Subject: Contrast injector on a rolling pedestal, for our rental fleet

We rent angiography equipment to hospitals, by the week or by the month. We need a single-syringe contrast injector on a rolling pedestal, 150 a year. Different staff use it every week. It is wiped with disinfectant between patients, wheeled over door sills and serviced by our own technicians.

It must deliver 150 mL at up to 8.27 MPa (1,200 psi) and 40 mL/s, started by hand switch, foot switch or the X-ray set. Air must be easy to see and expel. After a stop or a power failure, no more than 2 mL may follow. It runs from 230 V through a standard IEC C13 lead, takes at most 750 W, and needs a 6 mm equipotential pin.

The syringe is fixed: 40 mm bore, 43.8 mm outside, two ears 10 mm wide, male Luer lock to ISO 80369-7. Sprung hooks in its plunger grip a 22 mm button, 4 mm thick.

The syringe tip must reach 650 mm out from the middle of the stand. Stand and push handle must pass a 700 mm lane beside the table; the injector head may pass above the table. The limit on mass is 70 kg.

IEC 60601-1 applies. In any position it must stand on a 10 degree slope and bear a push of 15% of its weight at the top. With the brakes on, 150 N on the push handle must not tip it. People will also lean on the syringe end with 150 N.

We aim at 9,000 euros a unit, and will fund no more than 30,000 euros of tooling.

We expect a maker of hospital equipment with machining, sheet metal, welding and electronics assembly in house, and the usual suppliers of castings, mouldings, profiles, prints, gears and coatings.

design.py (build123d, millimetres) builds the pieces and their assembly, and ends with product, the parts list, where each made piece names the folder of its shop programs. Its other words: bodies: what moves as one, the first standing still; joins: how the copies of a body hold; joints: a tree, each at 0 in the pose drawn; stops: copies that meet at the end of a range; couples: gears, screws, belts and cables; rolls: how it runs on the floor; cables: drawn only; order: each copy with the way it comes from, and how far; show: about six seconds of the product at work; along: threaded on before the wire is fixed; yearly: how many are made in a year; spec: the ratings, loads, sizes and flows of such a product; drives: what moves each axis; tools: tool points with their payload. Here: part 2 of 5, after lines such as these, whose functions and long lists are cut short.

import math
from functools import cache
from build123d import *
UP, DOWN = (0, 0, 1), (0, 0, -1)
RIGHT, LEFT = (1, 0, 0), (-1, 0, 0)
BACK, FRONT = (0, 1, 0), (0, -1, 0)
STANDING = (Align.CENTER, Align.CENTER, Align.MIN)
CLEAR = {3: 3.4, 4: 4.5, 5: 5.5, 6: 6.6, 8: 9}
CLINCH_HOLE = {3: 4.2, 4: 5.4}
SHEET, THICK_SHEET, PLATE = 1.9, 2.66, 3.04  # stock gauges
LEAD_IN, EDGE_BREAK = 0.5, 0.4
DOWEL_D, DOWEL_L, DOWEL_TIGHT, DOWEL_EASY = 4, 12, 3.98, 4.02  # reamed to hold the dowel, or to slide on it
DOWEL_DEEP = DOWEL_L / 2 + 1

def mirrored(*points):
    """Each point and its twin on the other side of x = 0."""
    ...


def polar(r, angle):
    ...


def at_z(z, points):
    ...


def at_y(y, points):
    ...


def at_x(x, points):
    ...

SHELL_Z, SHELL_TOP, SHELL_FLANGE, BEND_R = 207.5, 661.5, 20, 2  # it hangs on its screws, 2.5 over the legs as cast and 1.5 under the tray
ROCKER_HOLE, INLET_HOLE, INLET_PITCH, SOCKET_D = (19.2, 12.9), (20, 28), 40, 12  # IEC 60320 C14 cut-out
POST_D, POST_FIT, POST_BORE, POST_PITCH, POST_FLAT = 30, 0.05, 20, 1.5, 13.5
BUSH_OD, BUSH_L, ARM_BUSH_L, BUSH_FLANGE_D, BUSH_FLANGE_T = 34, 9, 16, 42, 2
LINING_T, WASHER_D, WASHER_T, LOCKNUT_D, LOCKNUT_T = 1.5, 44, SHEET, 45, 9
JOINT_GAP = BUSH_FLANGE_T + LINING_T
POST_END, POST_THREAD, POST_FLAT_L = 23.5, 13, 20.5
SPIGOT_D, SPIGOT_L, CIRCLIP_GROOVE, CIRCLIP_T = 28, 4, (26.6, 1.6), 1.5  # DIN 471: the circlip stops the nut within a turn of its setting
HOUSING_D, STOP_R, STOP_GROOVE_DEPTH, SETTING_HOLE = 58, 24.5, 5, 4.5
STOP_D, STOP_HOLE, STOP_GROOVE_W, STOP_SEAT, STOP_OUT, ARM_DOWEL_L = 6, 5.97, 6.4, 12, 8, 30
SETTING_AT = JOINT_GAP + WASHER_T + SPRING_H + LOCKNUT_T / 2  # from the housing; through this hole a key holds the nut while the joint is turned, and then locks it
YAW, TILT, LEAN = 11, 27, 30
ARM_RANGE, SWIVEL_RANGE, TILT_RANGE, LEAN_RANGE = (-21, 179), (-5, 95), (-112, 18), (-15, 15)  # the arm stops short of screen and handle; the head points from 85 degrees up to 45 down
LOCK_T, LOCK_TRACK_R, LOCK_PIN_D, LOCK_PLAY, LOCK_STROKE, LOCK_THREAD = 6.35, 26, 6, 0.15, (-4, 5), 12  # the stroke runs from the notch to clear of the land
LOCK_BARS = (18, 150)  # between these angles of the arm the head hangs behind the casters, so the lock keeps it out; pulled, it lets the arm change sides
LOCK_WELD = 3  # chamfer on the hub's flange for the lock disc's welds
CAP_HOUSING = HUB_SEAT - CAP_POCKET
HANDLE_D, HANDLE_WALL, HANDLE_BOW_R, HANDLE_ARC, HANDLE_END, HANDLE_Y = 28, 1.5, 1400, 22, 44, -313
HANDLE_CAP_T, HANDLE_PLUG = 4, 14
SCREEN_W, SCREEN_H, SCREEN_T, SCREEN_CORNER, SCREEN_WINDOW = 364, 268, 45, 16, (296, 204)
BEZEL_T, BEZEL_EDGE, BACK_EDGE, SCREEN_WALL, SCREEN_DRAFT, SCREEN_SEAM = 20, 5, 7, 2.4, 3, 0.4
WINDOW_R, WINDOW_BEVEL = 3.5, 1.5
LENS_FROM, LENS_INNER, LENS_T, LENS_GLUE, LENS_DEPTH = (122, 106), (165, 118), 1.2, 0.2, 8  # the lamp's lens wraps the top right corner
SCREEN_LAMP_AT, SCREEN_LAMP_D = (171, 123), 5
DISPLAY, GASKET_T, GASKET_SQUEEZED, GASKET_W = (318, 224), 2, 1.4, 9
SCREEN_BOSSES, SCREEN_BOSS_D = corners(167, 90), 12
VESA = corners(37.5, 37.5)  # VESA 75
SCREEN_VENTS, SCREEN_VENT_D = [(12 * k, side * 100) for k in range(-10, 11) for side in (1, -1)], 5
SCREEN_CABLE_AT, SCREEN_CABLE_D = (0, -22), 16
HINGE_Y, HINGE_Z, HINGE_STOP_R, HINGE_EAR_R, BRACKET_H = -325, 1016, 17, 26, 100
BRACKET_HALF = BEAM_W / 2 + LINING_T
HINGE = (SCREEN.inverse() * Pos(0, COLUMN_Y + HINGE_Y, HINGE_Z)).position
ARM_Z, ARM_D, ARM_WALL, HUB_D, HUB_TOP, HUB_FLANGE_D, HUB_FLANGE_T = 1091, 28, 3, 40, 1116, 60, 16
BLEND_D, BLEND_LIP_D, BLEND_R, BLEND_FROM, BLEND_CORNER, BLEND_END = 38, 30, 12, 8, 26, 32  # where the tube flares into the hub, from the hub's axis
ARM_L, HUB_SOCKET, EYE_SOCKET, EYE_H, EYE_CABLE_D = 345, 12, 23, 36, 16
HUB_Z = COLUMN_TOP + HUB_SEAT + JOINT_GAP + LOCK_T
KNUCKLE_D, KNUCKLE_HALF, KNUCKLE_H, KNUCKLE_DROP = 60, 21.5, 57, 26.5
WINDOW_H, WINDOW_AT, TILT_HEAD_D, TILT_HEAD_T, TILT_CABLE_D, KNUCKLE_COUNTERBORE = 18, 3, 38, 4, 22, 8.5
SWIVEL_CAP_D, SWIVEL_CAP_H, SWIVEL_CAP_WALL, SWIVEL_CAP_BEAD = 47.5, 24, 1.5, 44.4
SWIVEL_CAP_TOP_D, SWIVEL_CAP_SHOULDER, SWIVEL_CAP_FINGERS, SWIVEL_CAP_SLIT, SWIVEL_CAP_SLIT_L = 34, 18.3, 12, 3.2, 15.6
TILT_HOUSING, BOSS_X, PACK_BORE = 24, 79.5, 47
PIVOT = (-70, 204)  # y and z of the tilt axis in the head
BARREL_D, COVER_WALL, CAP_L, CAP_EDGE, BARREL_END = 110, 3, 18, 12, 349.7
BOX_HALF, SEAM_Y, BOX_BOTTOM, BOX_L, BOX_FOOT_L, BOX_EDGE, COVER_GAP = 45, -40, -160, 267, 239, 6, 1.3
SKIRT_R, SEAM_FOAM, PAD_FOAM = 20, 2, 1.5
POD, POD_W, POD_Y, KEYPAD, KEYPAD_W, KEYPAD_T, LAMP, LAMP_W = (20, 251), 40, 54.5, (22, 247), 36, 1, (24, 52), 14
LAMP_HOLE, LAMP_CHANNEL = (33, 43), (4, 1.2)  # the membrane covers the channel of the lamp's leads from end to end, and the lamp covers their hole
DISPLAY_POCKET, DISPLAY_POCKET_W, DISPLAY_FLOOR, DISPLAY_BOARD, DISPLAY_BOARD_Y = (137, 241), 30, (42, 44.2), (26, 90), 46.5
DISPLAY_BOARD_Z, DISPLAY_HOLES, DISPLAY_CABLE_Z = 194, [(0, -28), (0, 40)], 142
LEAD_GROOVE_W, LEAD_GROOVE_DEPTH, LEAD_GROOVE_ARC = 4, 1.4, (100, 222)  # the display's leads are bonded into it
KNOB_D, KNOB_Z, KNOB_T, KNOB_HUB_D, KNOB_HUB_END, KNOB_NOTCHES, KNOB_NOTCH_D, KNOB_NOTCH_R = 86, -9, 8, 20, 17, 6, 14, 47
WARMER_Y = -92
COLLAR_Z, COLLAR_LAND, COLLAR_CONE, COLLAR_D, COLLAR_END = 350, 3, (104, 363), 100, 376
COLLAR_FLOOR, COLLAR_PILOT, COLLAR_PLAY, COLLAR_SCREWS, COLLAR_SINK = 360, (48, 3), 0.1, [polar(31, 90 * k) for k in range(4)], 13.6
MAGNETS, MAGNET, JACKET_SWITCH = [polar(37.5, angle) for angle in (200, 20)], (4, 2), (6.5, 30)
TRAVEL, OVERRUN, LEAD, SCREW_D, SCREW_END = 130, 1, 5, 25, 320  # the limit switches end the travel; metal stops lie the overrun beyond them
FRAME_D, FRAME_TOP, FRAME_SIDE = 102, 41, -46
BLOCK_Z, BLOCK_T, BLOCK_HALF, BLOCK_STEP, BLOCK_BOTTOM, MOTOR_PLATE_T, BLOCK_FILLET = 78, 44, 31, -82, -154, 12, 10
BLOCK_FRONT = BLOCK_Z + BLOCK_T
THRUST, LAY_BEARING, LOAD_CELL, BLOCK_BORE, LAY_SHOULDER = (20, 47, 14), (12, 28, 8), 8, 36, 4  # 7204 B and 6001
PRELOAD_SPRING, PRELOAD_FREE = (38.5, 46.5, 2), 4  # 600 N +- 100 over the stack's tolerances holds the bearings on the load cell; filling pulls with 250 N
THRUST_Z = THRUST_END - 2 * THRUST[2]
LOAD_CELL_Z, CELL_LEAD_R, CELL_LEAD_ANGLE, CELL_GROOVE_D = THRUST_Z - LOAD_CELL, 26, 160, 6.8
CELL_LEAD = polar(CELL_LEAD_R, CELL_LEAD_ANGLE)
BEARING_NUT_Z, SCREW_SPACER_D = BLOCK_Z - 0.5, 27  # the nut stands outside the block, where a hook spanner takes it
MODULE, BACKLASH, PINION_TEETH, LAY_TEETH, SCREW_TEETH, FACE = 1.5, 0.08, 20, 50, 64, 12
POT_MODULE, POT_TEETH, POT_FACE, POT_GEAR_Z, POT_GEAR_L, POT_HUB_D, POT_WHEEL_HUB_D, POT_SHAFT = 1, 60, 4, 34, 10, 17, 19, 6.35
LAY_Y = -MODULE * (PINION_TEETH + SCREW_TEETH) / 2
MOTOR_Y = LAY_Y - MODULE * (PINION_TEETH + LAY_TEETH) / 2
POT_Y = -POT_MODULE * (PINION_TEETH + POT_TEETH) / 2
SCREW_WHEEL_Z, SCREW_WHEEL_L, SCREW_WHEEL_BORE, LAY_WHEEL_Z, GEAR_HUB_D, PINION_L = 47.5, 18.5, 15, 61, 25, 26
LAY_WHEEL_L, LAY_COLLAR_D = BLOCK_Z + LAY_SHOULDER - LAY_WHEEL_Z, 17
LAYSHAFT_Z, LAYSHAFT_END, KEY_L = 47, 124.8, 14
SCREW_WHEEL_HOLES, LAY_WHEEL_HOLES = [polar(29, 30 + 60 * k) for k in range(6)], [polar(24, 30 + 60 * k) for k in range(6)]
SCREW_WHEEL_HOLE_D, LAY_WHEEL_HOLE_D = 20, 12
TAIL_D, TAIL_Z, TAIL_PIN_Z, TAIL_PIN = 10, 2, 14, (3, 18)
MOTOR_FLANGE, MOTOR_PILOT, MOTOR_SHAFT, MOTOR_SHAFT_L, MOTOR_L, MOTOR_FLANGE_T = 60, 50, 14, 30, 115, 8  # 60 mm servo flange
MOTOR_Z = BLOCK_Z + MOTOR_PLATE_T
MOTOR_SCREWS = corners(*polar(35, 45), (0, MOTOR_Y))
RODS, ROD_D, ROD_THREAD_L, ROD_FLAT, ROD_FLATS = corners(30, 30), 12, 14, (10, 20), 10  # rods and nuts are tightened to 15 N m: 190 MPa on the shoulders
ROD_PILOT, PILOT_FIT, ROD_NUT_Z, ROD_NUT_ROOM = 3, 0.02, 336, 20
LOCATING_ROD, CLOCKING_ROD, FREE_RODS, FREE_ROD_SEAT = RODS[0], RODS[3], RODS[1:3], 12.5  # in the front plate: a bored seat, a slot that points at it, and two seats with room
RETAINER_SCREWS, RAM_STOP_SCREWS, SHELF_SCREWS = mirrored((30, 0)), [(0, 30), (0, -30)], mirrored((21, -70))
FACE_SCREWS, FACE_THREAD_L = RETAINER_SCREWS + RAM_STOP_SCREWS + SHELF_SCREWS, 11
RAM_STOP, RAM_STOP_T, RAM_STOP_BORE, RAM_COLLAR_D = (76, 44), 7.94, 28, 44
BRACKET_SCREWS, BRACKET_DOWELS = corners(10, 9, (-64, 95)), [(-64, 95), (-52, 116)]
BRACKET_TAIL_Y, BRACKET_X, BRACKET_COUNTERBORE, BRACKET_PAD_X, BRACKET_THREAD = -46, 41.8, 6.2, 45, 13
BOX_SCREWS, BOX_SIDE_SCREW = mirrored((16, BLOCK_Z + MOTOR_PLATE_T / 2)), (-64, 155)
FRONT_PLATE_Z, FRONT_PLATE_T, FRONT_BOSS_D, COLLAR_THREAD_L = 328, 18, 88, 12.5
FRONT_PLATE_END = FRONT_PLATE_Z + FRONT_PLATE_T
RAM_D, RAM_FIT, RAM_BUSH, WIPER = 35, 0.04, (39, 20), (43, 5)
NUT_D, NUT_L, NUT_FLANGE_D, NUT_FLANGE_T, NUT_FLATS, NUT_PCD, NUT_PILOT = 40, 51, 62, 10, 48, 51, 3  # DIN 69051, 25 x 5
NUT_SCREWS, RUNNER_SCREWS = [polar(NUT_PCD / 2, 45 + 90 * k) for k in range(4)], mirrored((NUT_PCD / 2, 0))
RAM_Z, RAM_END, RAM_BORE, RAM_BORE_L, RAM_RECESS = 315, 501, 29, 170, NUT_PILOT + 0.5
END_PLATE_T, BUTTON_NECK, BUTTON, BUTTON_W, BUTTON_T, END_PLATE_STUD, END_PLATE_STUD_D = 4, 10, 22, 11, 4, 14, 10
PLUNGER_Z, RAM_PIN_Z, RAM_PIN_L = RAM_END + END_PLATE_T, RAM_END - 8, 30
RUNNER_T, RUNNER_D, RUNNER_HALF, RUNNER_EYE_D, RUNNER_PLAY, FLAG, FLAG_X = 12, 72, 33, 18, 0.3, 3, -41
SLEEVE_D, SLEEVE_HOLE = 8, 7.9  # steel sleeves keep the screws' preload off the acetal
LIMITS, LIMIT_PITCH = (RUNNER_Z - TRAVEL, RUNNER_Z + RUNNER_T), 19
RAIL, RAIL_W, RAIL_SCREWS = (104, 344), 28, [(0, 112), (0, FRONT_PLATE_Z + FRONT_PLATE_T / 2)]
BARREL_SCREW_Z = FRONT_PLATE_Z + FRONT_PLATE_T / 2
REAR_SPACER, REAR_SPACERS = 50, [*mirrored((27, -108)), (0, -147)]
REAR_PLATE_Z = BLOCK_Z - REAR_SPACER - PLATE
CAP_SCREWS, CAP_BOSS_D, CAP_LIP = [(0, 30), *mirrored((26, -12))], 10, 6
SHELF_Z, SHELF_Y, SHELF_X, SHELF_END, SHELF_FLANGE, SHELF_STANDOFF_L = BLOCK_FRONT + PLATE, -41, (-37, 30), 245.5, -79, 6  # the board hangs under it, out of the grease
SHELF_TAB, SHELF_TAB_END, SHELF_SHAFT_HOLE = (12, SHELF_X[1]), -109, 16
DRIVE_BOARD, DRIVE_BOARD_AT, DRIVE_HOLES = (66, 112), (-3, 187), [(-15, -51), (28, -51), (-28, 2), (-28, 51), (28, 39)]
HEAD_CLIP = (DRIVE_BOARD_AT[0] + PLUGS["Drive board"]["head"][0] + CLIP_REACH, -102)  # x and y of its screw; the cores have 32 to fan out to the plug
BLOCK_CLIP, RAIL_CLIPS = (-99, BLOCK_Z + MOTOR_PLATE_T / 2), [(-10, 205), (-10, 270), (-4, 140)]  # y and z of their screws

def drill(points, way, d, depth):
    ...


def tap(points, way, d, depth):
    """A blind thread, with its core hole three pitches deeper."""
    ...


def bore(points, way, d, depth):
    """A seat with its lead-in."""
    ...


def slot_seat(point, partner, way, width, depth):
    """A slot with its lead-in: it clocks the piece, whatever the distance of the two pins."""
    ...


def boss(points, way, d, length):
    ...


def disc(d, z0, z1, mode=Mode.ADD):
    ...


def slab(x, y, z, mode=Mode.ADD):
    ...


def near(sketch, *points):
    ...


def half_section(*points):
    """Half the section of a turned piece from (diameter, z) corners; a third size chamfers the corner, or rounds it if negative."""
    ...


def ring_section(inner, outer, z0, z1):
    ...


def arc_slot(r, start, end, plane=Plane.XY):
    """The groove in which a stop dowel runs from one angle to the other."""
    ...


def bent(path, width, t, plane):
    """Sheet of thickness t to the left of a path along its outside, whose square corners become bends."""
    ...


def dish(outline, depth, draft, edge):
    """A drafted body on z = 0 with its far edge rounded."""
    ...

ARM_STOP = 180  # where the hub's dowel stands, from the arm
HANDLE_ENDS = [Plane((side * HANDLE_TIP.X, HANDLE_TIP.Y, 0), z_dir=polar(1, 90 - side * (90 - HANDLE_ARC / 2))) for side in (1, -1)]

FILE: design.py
def make_handle():
    with BuildPart() as handle:
        with BuildLine():
            bow = CenterArc((0, HANDLE_BOW_R), HANDLE_BOW_R, -90 - HANDLE_ARC / 2, HANDLE_ARC)
            Line(HANDLE_ENDS[1].origin, bow @ 0)
            Line(bow @ 1, HANDLE_ENDS[0].origin)
        with BuildSketch(HANDLE_ENDS[1]):
            Circle(HANDLE_D / 2)
            Circle(HANDLE_D / 2 - HANDLE_WALL, mode=Mode.SUBTRACT)
        sweep()
    return handle.part


def handle_cap_section():
    plug = HANDLE_D - 2 * HANDLE_WALL - 0.3
    return half_section((0, -HANDLE_PLUG), (plug, -HANDLE_PLUG, 1), (plug, 0), (HANDLE_D, 0), (HANDLE_D, HANDLE_CAP_T, -2), (0, HANDLE_CAP_T))


def make_handle_cap():
    with BuildPart() as cap:
        revolve(handle_cap_section(), Axis.Z)
    return cap.part


# ---------------------------------------------------------------- pieces of the screen
BACK_T = SCREEN_T - BEZEL_T - SCREEN_SEAM


def screen_form(depth, edge, wall=0):
    with BuildSketch() as outline:
        RectangleRounded(SCREEN_W - 2 * wall, SCREEN_H - 2 * wall, SCREEN_CORNER - wall)
    return dish(outline.sketch, depth - wall, SCREEN_DRAFT, edge - wall)


def make_screen_bezel():
    with BuildPart() as bezel:
        add(screen_form(BEZEL_T, BEZEL_EDGE))
        add(screen_form(BEZEL_T, BEZEL_EDGE, SCREEN_WALL), mode=Mode.SUBTRACT)
        with BuildSketch():
            RectangleRounded(*SCREEN_WINDOW, WINDOW_R)
        extrude(amount=BEZEL_T, mode=Mode.SUBTRACT)
        chamfer(bezel.faces().sort_by(Axis.Z)[-1].inner_wires()[0].edges(), WINDOW_BEVEL)
        drill(at_z(BEZEL_T, [SCREEN_LAMP_AT]), DOWN, SCREEN_LAMP_D + 0.1, 2 * SCREEN_WALL)
    return bezel.part


def make_lamp_lens():
    with BuildPart() as lens:
        add(screen_form(BEZEL_T, BEZEL_EDGE, -LENS_GLUE - LENS_T))
        add(screen_form(BEZEL_T, BEZEL_EDGE, -LENS_GLUE), mode=Mode.SUBTRACT)
        with BuildSketch(Plane.XY.offset(BEZEL_T - LENS_DEPTH)) as patch:
            with Locations((LENS_FROM[0], LENS_INNER[1]), (LENS_INNER[0], LENS_FROM[1])):
                RectangleRounded(SCREEN_W / 2, SCREEN_H / 2, 3, align=Align.MIN)
            fillet(near(patch, LENS_INNER), 5)
        extrude(amount=BEZEL_T, mode=Mode.INTERSECT)
    return lens.part


def make_screen_back():
    with BuildPart() as back:
        add(screen_form(BACK_T, BACK_EDGE))
        add(screen_form(BACK_T, BACK_EDGE, SCREEN_WALL), mode=Mode.SUBTRACT)
        for points, d in ((SCREEN_BOSSES, CLEAR[3]), (VESA, CLEAR[4]), (SCREEN_VENTS, SCREEN_VENT_D), ([SCREEN_CABLE_AT], SCREEN_CABLE_D)):
            drill(at_z(BACK_T, points), DOWN, d, 2 * SCREEN_WALL)
    return back.part


def screen_boss_section():
    length = SCREEN_T - 2 * SCREEN_WALL
    return half_section((4, 0), (SCREEN_BOSS_D, 0, 0.3), (SCREEN_BOSS_D, length), (0, length), (0, 8), (4, 8))


def make_screen_boss():
    with BuildPart() as post:
        revolve(screen_boss_section(), Axis.Z)
    return post.part


def gasket_outline():
    with BuildSketch() as gasket:
        RectangleRounded(*DISPLAY, 4)
        RectangleRounded(DISPLAY[0] - 2 * GASKET_W, DISPLAY[1] - 2 * GASKET_W, 3, mode=Mode.SUBTRACT)
    return gasket.sketch


def make_screen_gasket():
    with BuildPart() as gasket:
        extrude(gasket_outline(), amount=GASKET_T, dir=UP)
    return gasket.part


EAR_ROOT = -SCREEN_T - 2 * THICK_SHEET
HINGE_SLOT = [LEAN - 90 + a for a in LEAN_RANGE]


def bracket_ear():
    """One ear in the screen's y and z, from the end of its bend."""
    top, root, centre = BRACKET_H / 2, EAR_ROOT - 10, (HINGE.Y, HINGE.Z)
    with BuildSketch() as ear:
        with BuildLine():
            round_ = CenterArc(centre, HINGE_EAR_R, 90, 195)
            Polyline(round_ @ 1, (top, root), (top, EAR_ROOT), (-top, EAR_ROOT), (-top, HINGE.Z + HINGE_EAR_R), round_ @ 0)
        make_face()
        with Locations(centre):
            Circle(8.3 / 2, mode=Mode.SUBTRACT)
            add(arc_slot(HINGE_STOP_R, *HINGE_SLOT), mode=Mode.SUBTRACT)
    return ear.sketch


def make_screen_bracket():
    x, web = BRACKET_HALF + THICK_SHEET, -SCREEN_T
    with BuildPart() as bracket:
        add(bent([(x, EAR_ROOT - 1), (x, web), (-x, web), (-x, EAR_ROOT - 1)], BRACKET_H, THICK_SHEET, Plane.XZ.offset(-BRACKET_H / 2)))
        for side in (BRACKET_HALF, -BRACKET_HALF - THICK_SHEET):
            extrude(Plane.YZ.offset(side) * bracket_ear(), amount=THICK_SHEET, dir=RIGHT)
        drill(at_z(-SCREEN_T, VESA), DOWN, CLEAR[4], THICK_SHEET)
        drill(at_z(-SCREEN_T, [SCREEN_CABLE_AT]), DOWN, SCREEN_CABLE_D, THICK_SHEET)
    return bracket.part


# ---------------------------------------------------------------- pieces of the arm; each post runs up through its joint, which starts at z = 0
JOURNAL = POST_D - POST_FIT  # also the major diameter of the thread, M30 x 1.5 - 6g


def post_length(housing):
    return JOINT_GAP + housing + POST_END


def post_tip(end):
    """Beyond the thread, a spigot with the circlip's groove."""
    (groove, wide), shoulder = CIRCLIP_GROOVE, end - SPIGOT_L
    return [(JOURNAL, shoulder - 1), (SPIGOT_D, shoulder), (groove, shoulder), (groove, shoulder + wide), (SPIGOT_D, shoulder + wide), (SPIGOT_D, end, LEAD_IN), (POST_BORE, end, 1)]


def key_flat(end, side=1):
    """The flat that turns the keyed washer with its post."""
    slab((side * POST_FLAT, side * POST_D), (-POST_D, POST_D), (end - POST_FLAT_L, end), Mode.SUBTRACT)


HUB_POST, HUB_ARM, HUB_END = LOCK_T + post_length(CAP_HOUSING), HUB_Z - ARM_Z, HUB_Z - HUB_TOP
HUB_DOWEL, HUB_FLOOR = polar(STOP_R, -ARM_STOP), HUB_ARM - POST_BORE / 2 - 3


def arm_hub_section():
    return half_section((0, HUB_END), (HUB_D, HUB_END, -3), (HUB_D, -HUB_FLANGE_T, -2), (HUB_FLANGE_D, -HUB_FLANGE_T, 1), (HUB_FLANGE_D, 0, LOCK_WELD), (JOURNAL, 0),
                        *post_tip(HUB_POST), (POST_BORE, HUB_FLOOR), (0, HUB_FLOOR))


def make_arm_hub():
    with BuildPart() as hub:
        revolve(arm_hub_section(), Axis.Z)
        key_flat(HUB_POST)
        drill([(HUB_SOCKET, 0, HUB_ARM)], RIGHT, ARM_D + 0.2, HUB_D)
        drill([(0, 0, HUB_ARM)], RIGHT, POST_BORE - 1, HUB_D)
        drill(at_z(0, [HUB_DOWEL]), DOWN, STOP_HOLE, HUB_FLANGE_T)
    return hub.part


def under_lock(angle):
    """The direction on the hub that faces the lock when the arm stands at that angle."""
    return YAW + angle - 90


def lock_disc_outline():
    """The lock's pin rides on the track, meets either flank of the land, and drops into the notch with the arm drawn in for transport."""
    rim, half_pin, half_land = HUB_FLANGE_D / 2, LOCK_PIN_D / 2 + LOCK_PLAY, (LOCK_BARS[1] - LOCK_BARS[0]) / 2
    apex = Vector(half_pin / math.sin(math.radians(half_land)), 0)
    with BuildSketch() as outline:
        with Locations(Rot(0, 0, under_lock(sum(LOCK_BARS) / 2))):
            Polygon(apex, apex + polar(rim, -half_land), (2 * rim, 0), apex + polar(rim, half_land), align=None)
        with Locations(Rot(0, 0, -ARM_STOP)):
            Rectangle(2 * rim, 3 * STOP_D, align=(Align.MIN, Align.CENTER))
        Circle(rim, mode=Mode.INTERSECT)
        Circle(LOCK_TRACK_R)
        with Locations(Rot(0, 0, under_lock(ARM_RANGE[0])) * Pos(LOCK_TRACK_R + LOCK_STROKE[0] - 0.5, 0)):
            Rectangle(rim, 2 * half_pin, align=(Align.MIN, Align.CENTER), mode=Mode.SUBTRACT)
        Circle(POST_D / 2 + 0.1, mode=Mode.SUBTRACT)
    return outline.sketch


def make_lock_disc():
    """Its lug carries the stop dowel. Lug and land are TIG welded into the hub's chamfer and dressed flush; then disc and hub are reamed as one."""
    with BuildPart() as plate:
        extrude(lock_disc_outline(), amount=LOCK_T, dir=UP)
        drill(at_z(LOCK_T, [HUB_DOWEL]), DOWN, STOP_HOLE, LOCK_T)
    return plate.part


def arm_collar_section():
    inside = ARM_D + 0.2
    return half_section((inside, BLEND_FROM), (BLEND_D, BLEND_FROM), (BLEND_D, HUB_D / 2), (BLEND_LIP_D, BLEND_CORNER, -BLEND_R), (BLEND_LIP_D, BLEND_END), (inside, BLEND_END, 0.3))


def make_arm_collar():
    """The blend between tube and hub; its seams are dressed flush."""
    with BuildPart() as collar:
        revolve(arm_collar_section(), Axis.Z)
        drill([(BLEND_D, 0, 0)], LEFT, HUB_D, 2 * BLEND_D)
    return collar.part


ARM_TUBE_L = ARM_L - HUB_SOCKET - EYE_SOCKET


def make_arm_tube():
    with BuildPart() as tube:
        with BuildSketch():
            Circle(ARM_D / 2)
            Circle(ARM_D / 2 - ARM_WALL, mode=Mode.SUBTRACT)
        extrude(amount=ARM_TUBE_L)
    return tube.part


def arm_eye_section():
    return half_section((BUSH_OD, 0, LEAD_IN), (HOUSING_D, 0, LEAD_IN), (HOUSING_D, EYE_H, -3), (BUSH_OD, EYE_H, LEAD_IN))


def make_arm_eye():
    with BuildPart() as eye:
        revolve(arm_eye_section(), Axis.Z)
        drill([(-EYE_SOCKET, 0, EYE_H / 2)], LEFT, ARM_D + 0.2, HOUSING_D)
        drill([(0, 0, EYE_H / 2)], LEFT, EYE_CABLE_D, HOUSING_D)
        extrude(arc_slot(STOP_R, *SWIVEL_RANGE), amount=STOP_GROOVE_DEPTH, dir=UP, mode=Mode.SUBTRACT)
    return eye.part


KNUCKLE_POST, WINDOW_Z = post_length(EYE_H), JOINT_GAP + EYE_H / 2 - 2
WINDOW_ANGLE = 180 - sum(SWIVEL_RANGE) / 2
TILT_DOWEL = (0, -KNUCKLE_HALF, -KNUCKLE_DROP - STOP_R)


def knuckle_section():
    return half_section((0, -KNUCKLE_H), (KNUCKLE_D, -KNUCKLE_H, 1.5), (KNUCKLE_D, 0, LEAD_IN), (JOURNAL, 0),
                        *post_tip(KNUCKLE_POST), (POST_BORE, -KNUCKLE_DROP), (0, -KNUCKLE_DROP))


def make_knuckle():
    with BuildPart() as knuckle:
        revolve(knuckle_section(), Axis.Z)
        for side in (1, -1):
            slab((-KNUCKLE_D, KNUCKLE_D), (side * KNUCKLE_HALF, side * KNUCKLE_D), (-KNUCKLE_H, 0), Mode.SUBTRACT)
        bore([(0, KNUCKLE_HALF, -KNUCKLE_DROP)], FRONT, POST_D, 2 * KNUCKLE_HALF)
        with Locations(Rot(0, 0, WINDOW_ANGLE)):
            slab((WINDOW_AT, POST_D), (-POST_D, POST_D), (WINDOW_Z - WINDOW_H / 2, WINDOW_Z + WINDOW_H / 2), Mode.SUBTRACT)
            key_flat(KNUCKLE_POST)
        drill([(STOP_R, 0, 0)], DOWN, STOP_HOLE, STOP_SEAT)
        drill([TILT_DOWEL], BACK, STOP_HOLE, STOP_SEAT)
        drill([(0, 0, -KNUCKLE_H)], UP, CLEAR[5], KNUCKLE_H / 2)
        drill([(0, 0, -KNUCKLE_H)], UP, 10, KNUCKLE_COUNTERBORE)
    return knuckle.part


TILT_POST = post_length(TILT_HOUSING)


def tilt_post_section():
    neck = -2 * KNUCKLE_HALF
    return half_section((0, neck - TILT_HEAD_T), (TILT_HEAD_D, neck - TILT_HEAD_T, 1.5), (TILT_HEAD_D, neck), (JOURNAL, neck),
                        *post_tip(TILT_POST), (POST_BORE, neck + 8), (0, neck + 8))


def make_tilt_post():
    with BuildPart() as post:
        revolve(tilt_post_section(), Axis.Z)
        key_flat(TILT_POST)
        drill([(0, 0, -KNUCKLE_HALF)], RIGHT, TILT_CABLE_D, POST_D)
        drill([(0, 0, -KNUCKLE_HALF)], LEFT, 5, POST_D)
    return post.part


def keyed_washer_outline():
    with BuildSketch() as hole:
        Circle(POST_D / 2 + 0.1)
        with Locations((POST_FLAT + 0.1, 0)):
            Rectangle(POST_D, POST_D, align=(Align.MIN, Align.CENTER), mode=Mode.SUBTRACT)
    with BuildSketch() as washer:
        Circle(WASHER_D / 2)
        add(hole.sketch, mode=Mode.SUBTRACT)
    return washer.sketch


def make_keyed_washer():
    with BuildPart() as washer:
        extrude(keyed_washer_outline(), amount=WASHER_T, dir=UP)
    return washer.part


SWIVEL_CAP_BORE, SWIVEL_CAP_FLOOR, SWIVEL_CAP_CATCH, SWIVEL_CAP_ROOM = LOCKNUT_D + 0.2, SWIVEL_CAP_H - SWIVEL_CAP_WALL, 9.2, 17.6
SWIVEL_CAP_RAMP = (SWIVEL_CAP_BORE - SWIVEL_CAP_BEAD) / 2 / math.tan(math.radians(30))


def swivel_cap_section():
    """The beads on its fingers snap under the rim of the locknut, and their backs slope so that a hand pulls it off."""
    inside, floor, bead = SWIVEL_CAP_BORE, SWIVEL_CAP_FLOOR, SWIVEL_CAP_CATCH
    return half_section((inside, 0, 0.3), (SWIVEL_CAP_D, 0), (SWIVEL_CAP_D, SWIVEL_CAP_SHOULDER, -2), (SWIVEL_CAP_TOP_D, SWIVEL_CAP_H, -4), (0, SWIVEL_CAP_H), (0, floor),
                        (SWIVEL_CAP_TOP_D - 1, floor), (SWIVEL_CAP_BEAD, SWIVEL_CAP_ROOM), (inside, SWIVEL_CAP_ROOM),
                        (inside, bead + SWIVEL_CAP_RAMP), (SWIVEL_CAP_BEAD, bead), (SWIVEL_CAP_BEAD, bead - 0.8), (inside, bead - 2.3))


def make_swivel_cap():
    with BuildPart() as cap:
        revolve(swivel_cap_section(), Axis.Z)
        with PolarLocations(SWIVEL_CAP_BORE / 2, SWIVEL_CAP_FINGERS):
            Box(4, SWIVEL_CAP_SLIT, SWIVEL_CAP_SLIT_L, align=STANDING, mode=Mode.SUBTRACT)
    return cap.part


# ---------------------------------------------------------------- frame of the head
def bracket_outline():
    """The tilt bracket's plate, in the head's y and z."""
    y, z = PIVOT
    with BuildSketch() as outline:
        with Locations(PIVOT):
            Circle(HOUSING_D / 2)
            Rectangle(HOUSING_D / 2, HOUSING_D, align=(Align.MIN, Align.CENTER))
        Polygon((BRACKET_TAIL_Y, BLOCK_Z), (BRACKET_TAIL_Y, z - HOUSING_D), (y + HOUSING_D / 2, z - HOUSING_D / 2), (y - HOUSING_D / 2, z), (BLOCK_STEP, BLOCK_FRONT), (BLOCK_STEP, BLOCK_Z), align=None)
        fillet(near(outline, (BRACKET_TAIL_Y, BLOCK_Z), (BLOCK_STEP, BLOCK_Z)), 4)
    return outline.sketch


def bracket_pad():
    """Fills the notch in the lower box."""
    with BuildSketch() as pad, Locations(PIVOT):
        Circle(HOUSING_D / 2)
        Rectangle(HOUSING_D / 2, HOUSING_D, align=(Align.MIN, Align.CENTER))
    return pad.sketch


TILT_SETTING = (BOSS_X - TILT_HOUSING - SETTING_AT, PIVOT[0] - HOUSING_D / 2, PIVOT[1])
TILT_GROOVE = [180 - TILT - a for a in TILT_RANGE[::-1]]


def make_tilt_bracket():
    side, face = Plane.YZ.offset(BLOCK_HALF), Plane((BOSS_X, *PIVOT), x_dir=BACK, z_dir=RIGHT)
    with BuildPart() as bracket:
        extrude(side * bracket_outline(), amount=BRACKET_X - BLOCK_HALF, dir=RIGHT)
        extrude(side * bracket_pad(), amount=BRACKET_PAD_X - BLOCK_HALF, dir=RIGHT)
        boss([(BLOCK_HALF, *PIVOT)], RIGHT, HOUSING_D, BOSS_X - BLOCK_HALF)
        drill([(BLOCK_HALF, *PIVOT)], RIGHT, PACK_BORE, BOSS_X - TILT_HOUSING - BLOCK_HALF)
        bore([(BOSS_X, *PIVOT)], LEFT, BUSH_OD, TILT_HOUSING)
        extrude(arc_slot(STOP_R, *TILT_GROOVE, face), amount=STOP_GROOVE_DEPTH, dir=LEFT, mode=Mode.SUBTRACT)
        drill([TILT_SETTING], BACK, SETTING_HOLE, 10)
        drill(at_x(BRACKET_X, BRACKET_SCREWS), LEFT, CLEAR[6], BRACKET_X - BLOCK_HALF)
        drill(at_x(BRACKET_X, BRACKET_SCREWS), LEFT, 11, BRACKET_COUNTERBORE)
        drill(at_x(BRACKET_X, BRACKET_DOWELS), LEFT, DOWEL_EASY, BRACKET_X - BLOCK_HALF)
        drill(at_x(BRACKET_X, [BOX_SIDE_SCREW]), LEFT, 4, BRACKET_X - BLOCK_HALF)
    return bracket.part


def frame_flats():
    """The flats that pass the display pocket and carry the sensor rail."""
    with BuildSketch() as keep, Locations((FRAME_SIDE, FRAME_TOP)):
        Rectangle(FRAME_D, -2 * BLOCK_BOTTOM, align=(Align.MIN, Align.MAX))
    return keep.sketch


def block_outline():
    with BuildSketch() as outline:
        Circle(FRAME_D / 2)
        Rectangle(2 * BLOCK_HALF, -BLOCK_BOTTOM, align=(Align.CENTER, Align.MAX))
        fillet(near(outline, *mirrored((BLOCK_HALF, SEAM_Y))), BLOCK_FILLET)
        fillet(outline.vertices().group_by(Axis.Y)[0], 3)
        add(frame_flats(), mode=Mode.INTERSECT)
    return outline.sketch


ROD_TAPPED = ROD_PILOT + ROD_THREAD_L + 2


def make_bearing_block():
    with BuildPart() as block:
        extrude(Pos(0, 0, BLOCK_Z) * block_outline(), amount=BLOCK_T, dir=UP)
        slab((-FRAME_D, FRAME_D), (BLOCK_STEP, BLOCK_BOTTOM), (MOTOR_Z, BLOCK_FRONT), Mode.SUBTRACT)
        bore([(0, 0, BLOCK_FRONT)], DOWN, THRUST[1], BLOCK_FRONT - LOAD_CELL_Z)
        drill([(0, 0, BLOCK_FRONT)], DOWN, BLOCK_BORE, BLOCK_T)
        bore([(0, LAY_Y, BLOCK_FRONT)], DOWN, LAY_BEARING[1], BLOCK_T - LAY_SHOULDER)
        drill([(0, LAY_Y, BLOCK_FRONT)], DOWN, LAY_BEARING[1] - 4, BLOCK_T)
        bore([(0, MOTOR_Y, MOTOR_Z)], DOWN, MOTOR_PILOT, MOTOR_PLATE_T)
        drill(at_z(MOTOR_Z, MOTOR_SCREWS), DOWN, 5, MOTOR_PLATE_T)
        tap(at_z(BLOCK_FRONT, RODS), DOWN, 8, ROD_TAPPED)
        bore(at_z(BLOCK_FRONT, RODS), DOWN, ROD_D, ROD_PILOT)
        tap(at_z(BLOCK_FRONT, FACE_SCREWS), DOWN, 4, FACE_THREAD_L)
        drill(at_z(BLOCK_Z, REAR_SPACERS), UP, 4, MOTOR_PLATE_T)
        tap(at_x(BLOCK_HALF, BRACKET_SCREWS), LEFT, 6, BRACKET_THREAD)
        drill(at_x(BLOCK_HALF, BRACKET_DOWELS), LEFT, DOWEL_TIGHT, DOWEL_DEEP)
        tap(at_x(FRAME_SIDE, RAIL_SCREWS[:1]), RIGHT, 3, 6)
        drill(at_z(BLOCK_FRONT, [CELL_LEAD]), DOWN, CELL_GROOVE_D, BLOCK_FRONT - LOAD_CELL_Z + 1)  # the load cell's outlet slides down it
        tap(at_x(-BLOCK_HALF, [BLOCK_CLIP]), RIGHT, 3, 6)
        tap(at_y(BLOCK_BOTTOM, BOX_SCREWS), BACK, 4, 8)
    return block.part

def retainer_outline():
    with BuildSketch() as plate:
        Circle(36)
        Rectangle(56, 79, align=(Align.CENTER, Align.MAX))
        fillet(plate.vertices().group_by(Axis.Y)[0], 5)
        for points, d in (([(0, 0)], PRELOAD_SPRING[0] - 0.5), ([(0, LAY_Y)], LAY_BEARING[1] - 3.5), (RODS, ROD_D + 2), (FACE_SCREWS, CLEAR[4])):
            with Locations(*points):
                Circle(d / 2, mode=Mode.SUBTRACT)
        SlotCenterPoint((1.3 * CELL_LEAD[0], 1.3 * CELL_LEAD[1]), CELL_LEAD, CELL_GROOVE_D, mode=Mode.SUBTRACT)
    return plate.sketch


def make_bearing_retainer():
    with BuildPart() as plate:
        extrude(retainer_outline(), amount=PLATE, dir=UP)
    return plate.part


def ram_stop_outline():
    with BuildSketch() as bar:
        SlotOverall(*RAM_STOP, rotation=90)
        Circle(RAM_STOP_BORE / 2, mode=Mode.SUBTRACT)
    return bar.sketch


def make_ram_stop():
    """The ball nut meets it if the ram overruns its rear switch."""
    with BuildPart() as bar:
        extrude(ram_stop_outline(), amount=RAM_STOP_T, dir=UP)
        drill(at_z(0, RAM_STOP_SCREWS), UP, CLEAR[4], RAM_STOP_T)
    return bar.part


ROD_L, ROD_STUD = FRONT_PLATE_Z - BLOCK_FRONT + 2 * ROD_PILOT, ROD_NUT_Z - FRONT_PLATE_Z - ROD_PILOT + 8.5


def tie_rod_section():
    d = ROD_D - PILOT_FIT
    return half_section((0, -ROD_THREAD_L), (8, -ROD_THREAD_L, 0.8), (8, -2.65), (6.4, -2.65), (6.4, 0), (d, 0, 0.2), (d, ROD_L, 0.2), (8, ROD_L), (8, ROD_L + ROD_STUD, 0.8), (0, ROD_L + ROD_STUD))


def make_tie_rod():
    with BuildPart() as rod:
        revolve(tie_rod_section(), Axis.Z)
        for side in (1, -1):
            slab((side * ROD_FLATS / 2, side * ROD_D), (-ROD_D, ROD_D), ROD_FLAT, Mode.SUBTRACT)
    return rod.part


def front_plate_section():
    rear, front, pilot, end = FRONT_PLATE_Z, FRONT_PLATE_END, COLLAR_PILOT[0] - COLLAR_PLAY, COLLAR_Z + COLLAR_PILOT[1] - 0.3
    return half_section((RAM_BUSH[0], rear, LEAD_IN), (FRAME_D, rear, LEAD_IN), (FRAME_D, front, 1), (FRONT_BOSS_D, front), (FRONT_BOSS_D, COLLAR_Z, LEAD_IN), (pilot, COLLAR_Z), (pilot, end, LEAD_IN),
                        (RAM_D + 1, end), (RAM_D + 1, rear + RAM_BUSH[1]), (RAM_BUSH[0], rear + RAM_BUSH[1]))


def rod_nut_rooms():
    with BuildSketch(Plane.XY.offset(ROD_NUT_Z)) as rooms:
        for x, y in RODS:
            SlotCenterPoint((1.2 * x, 1.2 * y), (x, y), ROD_NUT_ROOM)
    return rooms.sketch


def make_front_plate():
    with BuildPart() as plate:
        revolve(front_plate_section(), Axis.Z)
        extrude(Pos(0, 0, FRONT_PLATE_Z) * frame_flats(), amount=2 * FRONT_PLATE_T, dir=UP, mode=Mode.INTERSECT)
        extrude(rod_nut_rooms(), amount=COLLAR_Z - ROD_NUT_Z, dir=UP, mode=Mode.SUBTRACT)
        drill(at_z(FRONT_PLATE_Z, RODS), UP, 8.2, FRONT_PLATE_T)
        bore(at_z(FRONT_PLATE_Z, [LOCATING_ROD]), UP, ROD_D, ROD_PILOT)
        slot_seat(*at_z(FRONT_PLATE_Z, [CLOCKING_ROD, LOCATING_ROD]), UP, ROD_D, ROD_PILOT)
        bore(at_z(FRONT_PLATE_Z, FREE_RODS), UP, FREE_ROD_SEAT, ROD_PILOT)
        tap(at_z(COLLAR_Z, COLLAR_SCREWS), DOWN, 6, COLLAR_THREAD_L)
        drill(at_z(COLLAR_Z, MAGNETS[:1]), DOWN, JACKET_SWITCH[0] + 0.1, COLLAR_Z - FRONT_PLATE_Z)
        tap(at_x(FRAME_SIDE, RAIL_SCREWS[1:]), RIGHT, 3, 6)
        tap([(0, -FRAME_D / 2, BARREL_SCREW_Z)], BACK, 3, 8)
    return plate.part


def rear_plate_outline():
    with BuildSketch() as plate:
        Circle(38)
        Rectangle(68, -BLOCK_BOTTOM - 1, align=(Align.CENTER, Align.MAX))
        fillet(plate.vertices().group_by(Axis.Y)[0], 28)
        with Locations((0, -92)):
            RectangleRounded(32, 64, 10, mode=Mode.SUBTRACT)
        SlotOverall(TAIL_PIN[1] + 3, TAIL_PIN[0] + 1, mode=Mode.SUBTRACT)  # passes the knob's pin, but no finger
        for points, d in (([(0, 0)], TAIL_D + 1.5), ([(0, POT_Y)], 10.2), (REAR_SPACERS, CLEAR[4])):
            with Locations(*points):
                Circle(d / 2, mode=Mode.SUBTRACT)
    return plate.sketch


def make_rear_plate():
    with BuildPart() as plate:
        extrude(rear_plate_outline(), amount=PLATE, dir=UP)
        drill(at_z(0, CAP_SCREWS), UP, 3, PLATE)
    return plate.part


LIMIT_SCREWS = [(side * LIMIT_PITCH / 2, z) for z in LIMITS for side in (1, -1)]


def rail_outline():
    """In the head's y and z."""
    with BuildSketch() as rail:
        with Locations((0, sum(RAIL) / 2)):
            RectangleRounded(RAIL_W, RAIL[1] - RAIL[0], 3)
        with Locations(*RAIL_SCREWS):
            SlotCenterToCenter(3, CLEAR[3], rotation=90, mode=Mode.SUBTRACT)
    return rail.sketch


def make_sensor_rail():
    with BuildPart() as rail:
        extrude(rail_outline(), amount=PLATE, dir=UP)
        drill(at_z(0, LIMIT_SCREWS + RAIL_CLIPS), UP, 3, PLATE)
    return rail.part


SHELF_STANDOFFS = [(DRIVE_BOARD_AT[0] + x, DRIVE_BOARD_AT[1] + z) for x, z in DRIVE_HOLES]


def make_board_shelf():
    """A roof between the drive and its board, with a foot on the block and a tab for the head cable's clip."""
    with BuildPart() as shelf:
        add(bent([(SHELF_FLANGE, SHELF_Z), (SHELF_Y, SHELF_Z), (SHELF_Y, SHELF_END), (SHELF_TAB_END, SHELF_END)], SHELF_X[1] - SHELF_X[0], SHEET, Plane.YZ.offset(SHELF_X[0])))
        slab((SHELF_X[0], SHELF_TAB[0]), (SHELF_Y, SHELF_TAB_END), (SHELF_END - BEND_R - SHEET, SHELF_END), Mode.SUBTRACT)
        drill(at_z(SHELF_Z, SHELF_SCREWS), UP, CLEAR[4], SHEET)
        drill([(0, LAY_Y, SHELF_Z)], UP, SHELF_SHAFT_HOLE, SHEET)
        drill(at_z(SHELF_END, [HEAD_CLIP]), DOWN, CLEAR[3], SHEET)
        drill(at_y(SHELF_Y, SHELF_STANDOFFS), FRONT, CLINCH_HOLE[3], SHEET)
    return shelf.part


# ---------------------------------------------------------------- drive train
KEYS = {12: (4, 2.5, 1.8), 14: (5, 3, 2.3), 15: (5, 3, 2.3)}  # DIN 6885: width, depth in the shaft, depth in the hub
KEY_FIT = 0.03  # P9
GRIND_STOCK = 0.1


def tip_d(module, teeth):
    return module * (teeth + 2)


def tooth_gap(module, teeth):
    """The gap between two involute teeth of 20 degrees, centred on +x."""
    pitch, involute = module * teeth / 2, lambda a: math.tan(a) - a
    base, root, tip = pitch * math.cos(math.radians(20)), pitch - 1.25 * module, pitch + module
    half = lambda r: math.degrees((math.pi * module / 2 + BACKLASH) / (2 * pitch) - involute(math.radians(20)) + involute(math.acos(min(base / r, 1))))
    start = max(base, root)
    radii = [start + (tip + 0.1 - start) * f for f in (0, 0.35, 1)]
    with BuildSketch() as gap:
        with BuildLine():
            flanks = [ThreePointArc(*[polar(r, side * half(r)) for r in radii]) for side in (1, -1)]
            floor = ThreePointArc(*[polar(root, side * half(start)) for side in (1, 0, -1)])
            ThreePointArc(flanks[0] @ 1, (tip + 1, 0), flanks[1] @ 1)
            if base > root:
                Line(flanks[0] @ 0, floor @ 0)
                Line(flanks[1] @ 0, floor @ 1)
        make_face()
    return gap.sketch


def cut_teeth(module, teeth, z0, z1):
    """One tooth is centred on +x."""
    gap = extrude(Pos(0, 0, z0) * tooth_gap(module, teeth), amount=z1 - z0, dir=UP, mode=Mode.PRIVATE)
    with PolarLocations(0, teeth, 180 / teeth):
        add(gap, mode=Mode.SUBTRACT)


def hub_keyway(d, length):
    width, _, depth = KEYS[d]
    slab((0, d / 2 + depth), (-width / 2, width / 2), (0, length), Mode.SUBTRACT)


def key_outline(d, z, tight=KEY_FIT):
    """The floor of a round-ended keyseat in the shaft."""
    width, depth, _ = KEYS[d]
    with BuildSketch(Plane.YZ.offset(d / 2 - depth)) as key, Locations((0, z)):
        SlotOverall(KEY_L - tight, width - tight, rotation=90)
    return key.sketch


def wheel_section(module, teeth, d, face, hub, length, *collar):
    tip = tip_d(module, teeth)
    return half_section((d, 0, 0.3), (tip, 0, 0.3), (tip, face, 0.3), (hub, face), *(collar or [(hub, length, LEAD_IN)]), (d, length, 0.3))


def screw_wheel_section(stock=0):
    return wheel_section(MODULE, SCREW_TEETH, SCREW_WHEEL_BORE - 2 * stock, FACE, GEAR_HUB_D, SCREW_WHEEL_L)


def make_screw_wheel():
    with BuildPart() as wheel:
        revolve(screw_wheel_section(), Axis.Z)
        cut_teeth(MODULE, SCREW_TEETH, 0, FACE)
        hub_keyway(SCREW_WHEEL_BORE, SCREW_WHEEL_L)
        drill(at_z(0, SCREW_WHEEL_HOLES), UP, SCREW_WHEEL_HOLE_D, FACE)
    return wheel.part


def lay_wheel_section(stock=0):
    return wheel_section(MODULE, LAY_TEETH, LAY_BEARING[0] - 2 * stock, FACE, GEAR_HUB_D - 2, LAY_WHEEL_L, (GEAR_HUB_D - 2, LAY_WHEEL_L - 5, LEAD_IN), (LAY_COLLAR_D + 1, LAY_WHEEL_L - 5), (LAY_COLLAR_D + 1, LAY_WHEEL_L, LEAD_IN))


def make_lay_wheel():
    with BuildPart() as wheel:
        revolve(lay_wheel_section(), Axis.Z)
        cut_teeth(MODULE, LAY_TEETH, 0, FACE)
        hub_keyway(LAY_BEARING[0], LAY_WHEEL_L)
        drill(at_z(0, LAY_WHEEL_HOLES), UP, LAY_WHEEL_HOLE_D, FACE)
    return wheel.part


PINION_FACE, PINION_SET_Z = FACE + 1, 19


def motor_pinion_section(stock=0):
    return wheel_section(MODULE, PINION_TEETH, MOTOR_SHAFT - 2 * stock, PINION_FACE, GEAR_HUB_D + 1, PINION_L)


def make_motor_pinion():
    with BuildPart() as pinion:
        revolve(motor_pinion_section(), Axis.Z)
        cut_teeth(MODULE, PINION_TEETH, 0, PINION_FACE)
        hub_keyway(MOTOR_SHAFT, PINION_L)
        drill([(0, 0, PINION_SET_Z)], BACK, 4, GEAR_HUB_D)
    return pinion.part


LAY_KEY_Z, LAY_CLIP = LAY_WHEEL_Z + 9, (9, 1.1)  # DIN 6799
LAY_JOURNAL = LAY_BEARING[0] + 0.01  # k5


def layshaft_section(stock=0):
    tip, d, (groove, clip) = tip_d(MODULE, PINION_TEETH), LAY_JOURNAL + 2 * stock, LAY_CLIP
    return half_section((0, LAYSHAFT_Z), (tip, LAYSHAFT_Z, 0.3), (tip, LAY_WHEEL_Z, 0.3), (d, LAY_WHEEL_Z), (d, BLOCK_FRONT), (groove, BLOCK_FRONT),
                        (groove, BLOCK_FRONT + clip + 0.05), (d, BLOCK_FRONT + clip + 0.05), (d, LAYSHAFT_END, LEAD_IN), (0, LAYSHAFT_END))


def make_layshaft():
    with BuildPart() as shaft:
        revolve(layshaft_section(), Axis.Z)
        cut_teeth(MODULE, PINION_TEETH, LAYSHAFT_Z, LAY_WHEEL_Z)
        extrude(key_outline(LAY_BEARING[0], LAY_KEY_Z), amount=KEYS[12][0], dir=RIGHT, mode=Mode.SUBTRACT)
    return shaft.part


LAY_SPACER_L = BLOCK_T - LAY_SHOULDER - 2 * LAY_BEARING[2]


def bearing_spacer_section():
    return half_section((24, 0, 0.3), (LAY_BEARING[1] - 0.2, 0, 0.3), (LAY_BEARING[1] - 0.2, LAY_SPACER_L, 0.3), (24, LAY_SPACER_L, 0.3))


def make_bearing_spacer():
    with BuildPart() as spacer:
        revolve(bearing_spacer_section(), Axis.Z)
    return spacer.part


def screw_spacer_section():
    bore_d = THRUST[0] + 0.1
    return half_section((bore_d, BEARING_NUT_Z, 0.3), (SCREW_SPACER_D, BEARING_NUT_Z, 0.3), (SCREW_SPACER_D, THRUST_Z, 0.3), (bore_d, THRUST_Z, 0.3))


def make_screw_spacer():
    with BuildPart() as spacer:
        revolve(screw_spacer_section(), Axis.Z)
    return spacer.part


POT_SET_Z = (POT_FACE + POT_GEAR_L) / 2


def pot_pinion_section():
    return wheel_section(POT_MODULE, PINION_TEETH, TAIL_D, POT_FACE, POT_HUB_D, POT_GEAR_L)


def make_pot_pinion():
    with BuildPart() as pinion:
        revolve(pot_pinion_section(), Axis.Z)
        cut_teeth(POT_MODULE, PINION_TEETH, 0, POT_FACE)
        drill([(0, 0, POT_SET_Z)], BACK, 3, POT_HUB_D)
    return pinion.part


def pot_wheel_section():
    return wheel_section(POT_MODULE, POT_TEETH, POT_SHAFT, POT_FACE, POT_WHEEL_HUB_D, POT_GEAR_L)


def make_pot_wheel():
    with BuildPart() as wheel:
        revolve(pot_wheel_section(), Axis.Z)
        cut_teeth(POT_MODULE, POT_TEETH, 0, POT_FACE)
        drill([(0, 0, POT_SET_Z)], RIGHT, 3, POT_WHEEL_HUB_D)
    return wheel.part


RAM_COLLAR_END = FRONT_PLATE_Z - OVERRUN


def ram_section(stock=0):
    """Its recess centres it on the ball nut's pilot; its collar meets the front plate before the plunger can meet the syringe's cone."""
    flange, floor, recess, d = RAM_Z + NUT_FLANGE_T, RAM_Z + RAM_BORE_L, RAM_Z + RAM_RECESS, RAM_D - RAM_FIT + 2 * stock
    return half_section((RAM_BORE, recess), (NUT_D, recess), (NUT_D, RAM_Z, LEAD_IN), (NUT_FLANGE_D, RAM_Z, LEAD_IN), (NUT_FLANGE_D, flange, LEAD_IN), (RAM_COLLAR_D, flange),
                        (RAM_COLLAR_D, RAM_COLLAR_END), (d, RAM_COLLAR_END), (d, RAM_END, 1), (END_PLATE_STUD_D, RAM_END, LEAD_IN), (END_PLATE_STUD_D, floor), (RAM_BORE, floor))


def make_ram():
    with BuildPart() as ram:
        revolve(ram_section(), Axis.Z)
        drill(at_z(RAM_Z, NUT_SCREWS + RUNNER_SCREWS), UP, 6, NUT_FLANGE_T)
        drill([(0, -RAM_D / 2, RAM_PIN_Z)], BACK, DOWEL_TIGHT, RAM_D)  # its pin holds the button in line with the bayonet
    return ram.part


def end_plate_section():
    neck, d, stud = END_PLATE_T + BUTTON_T, RAM_D - 1, END_PLATE_STUD_D - PILOT_FIT
    return half_section((0, -END_PLATE_STUD), (stud, -END_PLATE_STUD, 1), (stud, 0), (d, 0), (d, END_PLATE_T), (BUTTON_NECK, END_PLATE_T), (BUTTON_NECK, neck),
                        (BUTTON, neck), (BUTTON, neck + BUTTON_T, 1), (0, neck + BUTTON_T))


def make_ram_end_plate():
    with BuildPart() as plate:
        revolve(end_plate_section(), Axis.Z)
        for side in (1, -1):
            slab((-BUTTON, BUTTON), (side * BUTTON_W / 2, side * BUTTON), (END_PLATE_T + 1, END_PLATE_T + 2 * BUTTON_T), Mode.SUBTRACT)
        drill([(0, -END_PLATE_STUD_D / 2, RAM_PIN_Z - RAM_END)], BACK, DOWEL_EASY, END_PLATE_STUD_D)
    return plate.part


def runner_outline():
    with BuildSketch() as runner:
        Circle(RUNNER_D / 2)
        Rectangle(2 * RUNNER_HALF, RUNNER_D, mode=Mode.INTERSECT)
        for x, y in RODS[:2]:
            SlotCenterPoint((x * 0.8, y * 0.8), (x, y), RUNNER_EYE_D)
        Rectangle(-FLAG_X, FLAG, align=(Align.MAX, Align.CENTER))
        fillet(near(runner, *mirrored((RUNNER_HALF, -20), (20, -RUNNER_HALF)), (-RUNNER_HALF, FLAG / 2), (-RUNNER_HALF, -FLAG / 2)), 3.5)
        Circle(NUT_D / 2 + 0.1, mode=Mode.SUBTRACT)
        with Locations(*NUT_SCREWS):
            Circle(5.5, mode=Mode.SUBTRACT)
        for x, y in NUT_SCREWS:
            SlotCenterPoint((x * 0.8, y * 0.8), (x, y), 10.9, mode=Mode.SUBTRACT)
    return runner.sketch


def make_runner():
    with BuildPart() as runner:
        extrude(runner_outline(), amount=RUNNER_T, dir=UP)
        drill(at_z(0, RODS[:2]), UP, ROD_D + RUNNER_PLAY, RUNNER_T)
        drill(at_z(0, RUNNER_SCREWS), UP, SLEEVE_HOLE, RUNNER_T)
    return runner.part


# ---------------------------------------------------------------- outside of the head
def barrel_outline(wall=0, low=SEAM_Y):
    """The barrel with the short skirt that meets the lower box."""
    with BuildSketch() as outline:
        Circle(BARREL_D / 2 - wall)
        Rectangle(2 * (BOX_HALF - wall), BARREL_D, align=(Align.CENTER, Align.MAX))
        fillet(near(outline, *mirrored((BOX_HALF, SEAM_Y))), SKIRT_R + wall)
        with Locations((0, low)):
            Rectangle(BARREL_D, BARREL_D, align=(Align.CENTER, Align.MAX), mode=Mode.SUBTRACT)
    return outline.sketch


def on_top(y, span, width, radius):
    """A rounded patch at height y on the barrel."""
    with BuildSketch(Plane.XZ.offset(-y)) as patch, Locations((0, sum(span) / 2)):
        RectangleRounded(width, span[1] - span[0], radius)
    return patch.sketch


DISPLAY_SCREWS = [(x, DISPLAY_BOARD_Z + z) for x, z in DISPLAY_HOLES]


def make_barrel_cover():
    start, inside = CAP_L + 0.3, BARREL_D - 2 * COVER_WALL
    with BuildPart() as cover:
        disc(BARREL_D, start, BARREL_END)
        extrude(Pos(0, 0, start) * barrel_outline(), amount=BOX_L - start, dir=UP)
        slab((-BOX_HALF, BOX_HALF), (SEAM_Y, -BARREL_D), (start, BOX_L - COVER_WALL), Mode.SUBTRACT)
        extrude(on_top(POD_Y, POD, POD_W, 8), amount=10, dir=FRONT)
        extrude(on_top(POD_Y, POD, POD_W, 8), amount=2, dir=BACK, mode=Mode.SUBTRACT)
        disc(inside, start, FRONT_PLATE_Z, Mode.SUBTRACT)
        slab((COVER_WALL - BOX_HALF, BOX_HALF - COVER_WALL), (0, -BARREL_D), (start, BOX_L - COVER_WALL), Mode.SUBTRACT)
        disc(FRAME_D + 0.4, FRONT_PLATE_Z, FRONT_PLATE_END, Mode.SUBTRACT)
        disc(FRONT_BOSS_D + 0.6, FRONT_PLATE_END, BARREL_END, Mode.SUBTRACT)  # the collar's O-ring seals on this flange
        extrude(on_top(POD_Y - 1, (DISPLAY_POCKET[0] - 2, DISPLAY_POCKET[1] + 2), DISPLAY_POCKET_W + 4, 5), amount=POD_Y - 1 - DISPLAY_FLOOR[0], dir=FRONT)
        extrude(on_top(POD_Y, DISPLAY_POCKET, DISPLAY_POCKET_W, 3), amount=POD_Y - DISPLAY_FLOOR[1], dir=FRONT, mode=Mode.SUBTRACT)
        boss(at_y(DISPLAY_BOARD_Y, DISPLAY_SCREWS), FRONT, 6, 3)
        drill(at_y(DISPLAY_BOARD_Y, DISPLAY_SCREWS), FRONT, 1.8, 5)
        groove = ring_section(inside - 4, inside + 2 * LEAD_GROOVE_DEPTH, DISPLAY_CABLE_Z - LEAD_GROOVE_W / 2, DISPLAY_CABLE_Z + LEAD_GROOVE_W / 2)
        revolve(Rot(0, 0, LEAD_GROOVE_ARC[0]) * groove, Axis.Z, LEAD_GROOVE_ARC[1] - LEAD_GROOVE_ARC[0], mode=Mode.SUBTRACT)
        slab((-LAMP_CHANNEL[0] / 2, LAMP_CHANNEL[0] / 2), (POD_Y - LAMP_CHANNEL[1], POD_Y), (LAMP_HOLE[0], DISPLAY_POCKET[0]), Mode.SUBTRACT)  # channel for the lamp's leads
        drill([(0, -BARREL_D / 2, BARREL_SCREW_Z)], BACK, CLEAR[3], 5)
        drill([(0, -BARREL_D / 2, BARREL_SCREW_Z)], BACK, 6.5, 1.5)
    return cover.part


def rear_cap_body(wall=0):
    with BuildPart() as body:
        extrude(Pos(0, 0, wall) * barrel_outline(wall, SEAM_Y - 20), amount=CAP_L - wall, dir=UP)
        fillet(body.faces().sort_by(Axis.Z)[0].edges().group_by(Axis.Y)[1:][0] + body.faces().sort_by(Axis.Z)[0].edges().filter_by(GeomType.CIRCLE), CAP_EDGE - wall)
        split(bisect_by=Plane.XZ.offset(-SEAM_Y), keep=Keep.BOTTOM)
    return body.part


def make_rear_cap():
    lip = BARREL_D - 2 * COVER_WALL - 0.5
    rim = half_section((lip - 4, CAP_L - 3), (lip + 2, CAP_L - 6), (lip + 2, CAP_L), (lip, CAP_L), (lip, CAP_L + CAP_LIP, 0.8), (lip - 4, CAP_L + CAP_LIP))
    with BuildPart() as cap:
        add(rear_cap_body())
        add(rear_cap_body(COVER_WALL), mode=Mode.SUBTRACT)
        revolve(Rot(0, 0, -30) * rim, Axis.Z, 240)
        boss(at_z(REAR_PLATE_Z, CAP_SCREWS), DOWN, CAP_BOSS_D, REAR_PLATE_Z - 1)
        drill(at_z(0, CAP_SCREWS), UP, CLEAR[3], REAR_PLATE_Z)
        drill(at_z(0, CAP_SCREWS), UP, 6.4, REAR_PLATE_Z - 4.5)
        disc(KNOB_HUB_D + 2, 0, COVER_WALL, Mode.SUBTRACT)
    return cap.part


BOX_SLANT = math.degrees(math.atan2(BOX_L - BOX_FOOT_L, SEAM_Y - BOX_BOTTOM))
WARMER = Plane((0, WARMER_Y, BOX_L - (SEAM_Y - WARMER_Y) * math.tan(math.radians(BOX_SLANT))), x_dir=RIGHT, z_dir=(0, *polar(1, 90 + BOX_SLANT)))


def box_body(gap, wall=0):
    top, low, lean = SEAM_Y - gap, BOX_BOTTOM + wall, math.tan(math.radians(BOX_SLANT))
    front = lambda y: BOX_L - wall / math.cos(math.radians(BOX_SLANT)) - (SEAM_Y - y) * lean
    with BuildPart() as body:
        with BuildSketch(Plane.YZ):
            Polygon((SEAM_Y + 20, wall), (SEAM_Y + 20, front(SEAM_Y + 20)), (low, front(low)), (low, wall), align=None)
        extrude(amount=BOX_HALF - wall, both=True)
        fillet(body.faces().sort_by(Axis.Z)[0].edges().filter_by(Axis.Y), CAP_EDGE - wall)
        fillet(body.faces().sort_by(Axis.Z)[-1].edges().sort_by(SortBy.LENGTH)[-2:], BOX_EDGE + 1 - wall)
        fillet(body.faces().sort_by(Axis.Y)[0].edges(), BOX_EDGE - wall)
        split(bisect_by=Plane.XZ.offset(-top), keep=Keep.TOP)
    return body.part


def box_shell(gap):
    """Its rim keeps that gap from the barrel and from the tilt bracket's pad."""
    with BuildPart() as shell:
        add(box_body(gap))
        add(box_body(gap, COVER_WALL), mode=Mode.SUBTRACT)
        disc(BARREL_D + 2 * gap, BOX_FOOT_L, BOX_L + 1, Mode.SUBTRACT)
        with BuildSketch(Plane.YZ.offset(BOX_HALF)), Locations(PIVOT):
            Circle(HOUSING_D / 2 + gap)
            Rectangle(HOUSING_D, HOUSING_D + 2 * gap, align=(Align.MIN, Align.CENTER))
        extrude(amount=-COVER_WALL, mode=Mode.SUBTRACT)
    return shell.part


def make_lower_box():
    with BuildPart() as box:
        add(box_shell(COVER_GAP))
        boss(at_y(BLOCK_BOTTOM, BOX_SCREWS), FRONT, 12, 4)
        drill(at_y(BOX_BOTTOM, BOX_SCREWS), BACK, CLEAR[4], 6)
        drill(at_y(BOX_BOTTOM, BOX_SCREWS), BACK, 8.5, 2)
        drill(at_x(BOX_HALF, [BOX_SIDE_SCREW]), LEFT, CLEAR[4], COVER_WALL)
        drill([WARMER.origin], -WARMER.z_dir, SOCKET_D + 0.4, COVER_WALL + 1)
    return box.part


KNOB_FLOOR, KNOB_SLOT = TAIL_Z - 6, TAIL_PIN[0] + 0.2


def hand_knob_section():
    face = KNOB_Z + KNOB_T
    return half_section((8, KNOB_Z), (KNOB_D, KNOB_Z, -4), (KNOB_D, face, LEAD_IN), (KNOB_HUB_D, face), (KNOB_HUB_D, KNOB_HUB_END, LEAD_IN), (TAIL_D, KNOB_HUB_END, LEAD_IN),
                        (TAIL_D, TAIL_Z), (CLEAR[4], TAIL_Z), (CLEAR[4], KNOB_FLOOR), (8, KNOB_FLOOR))
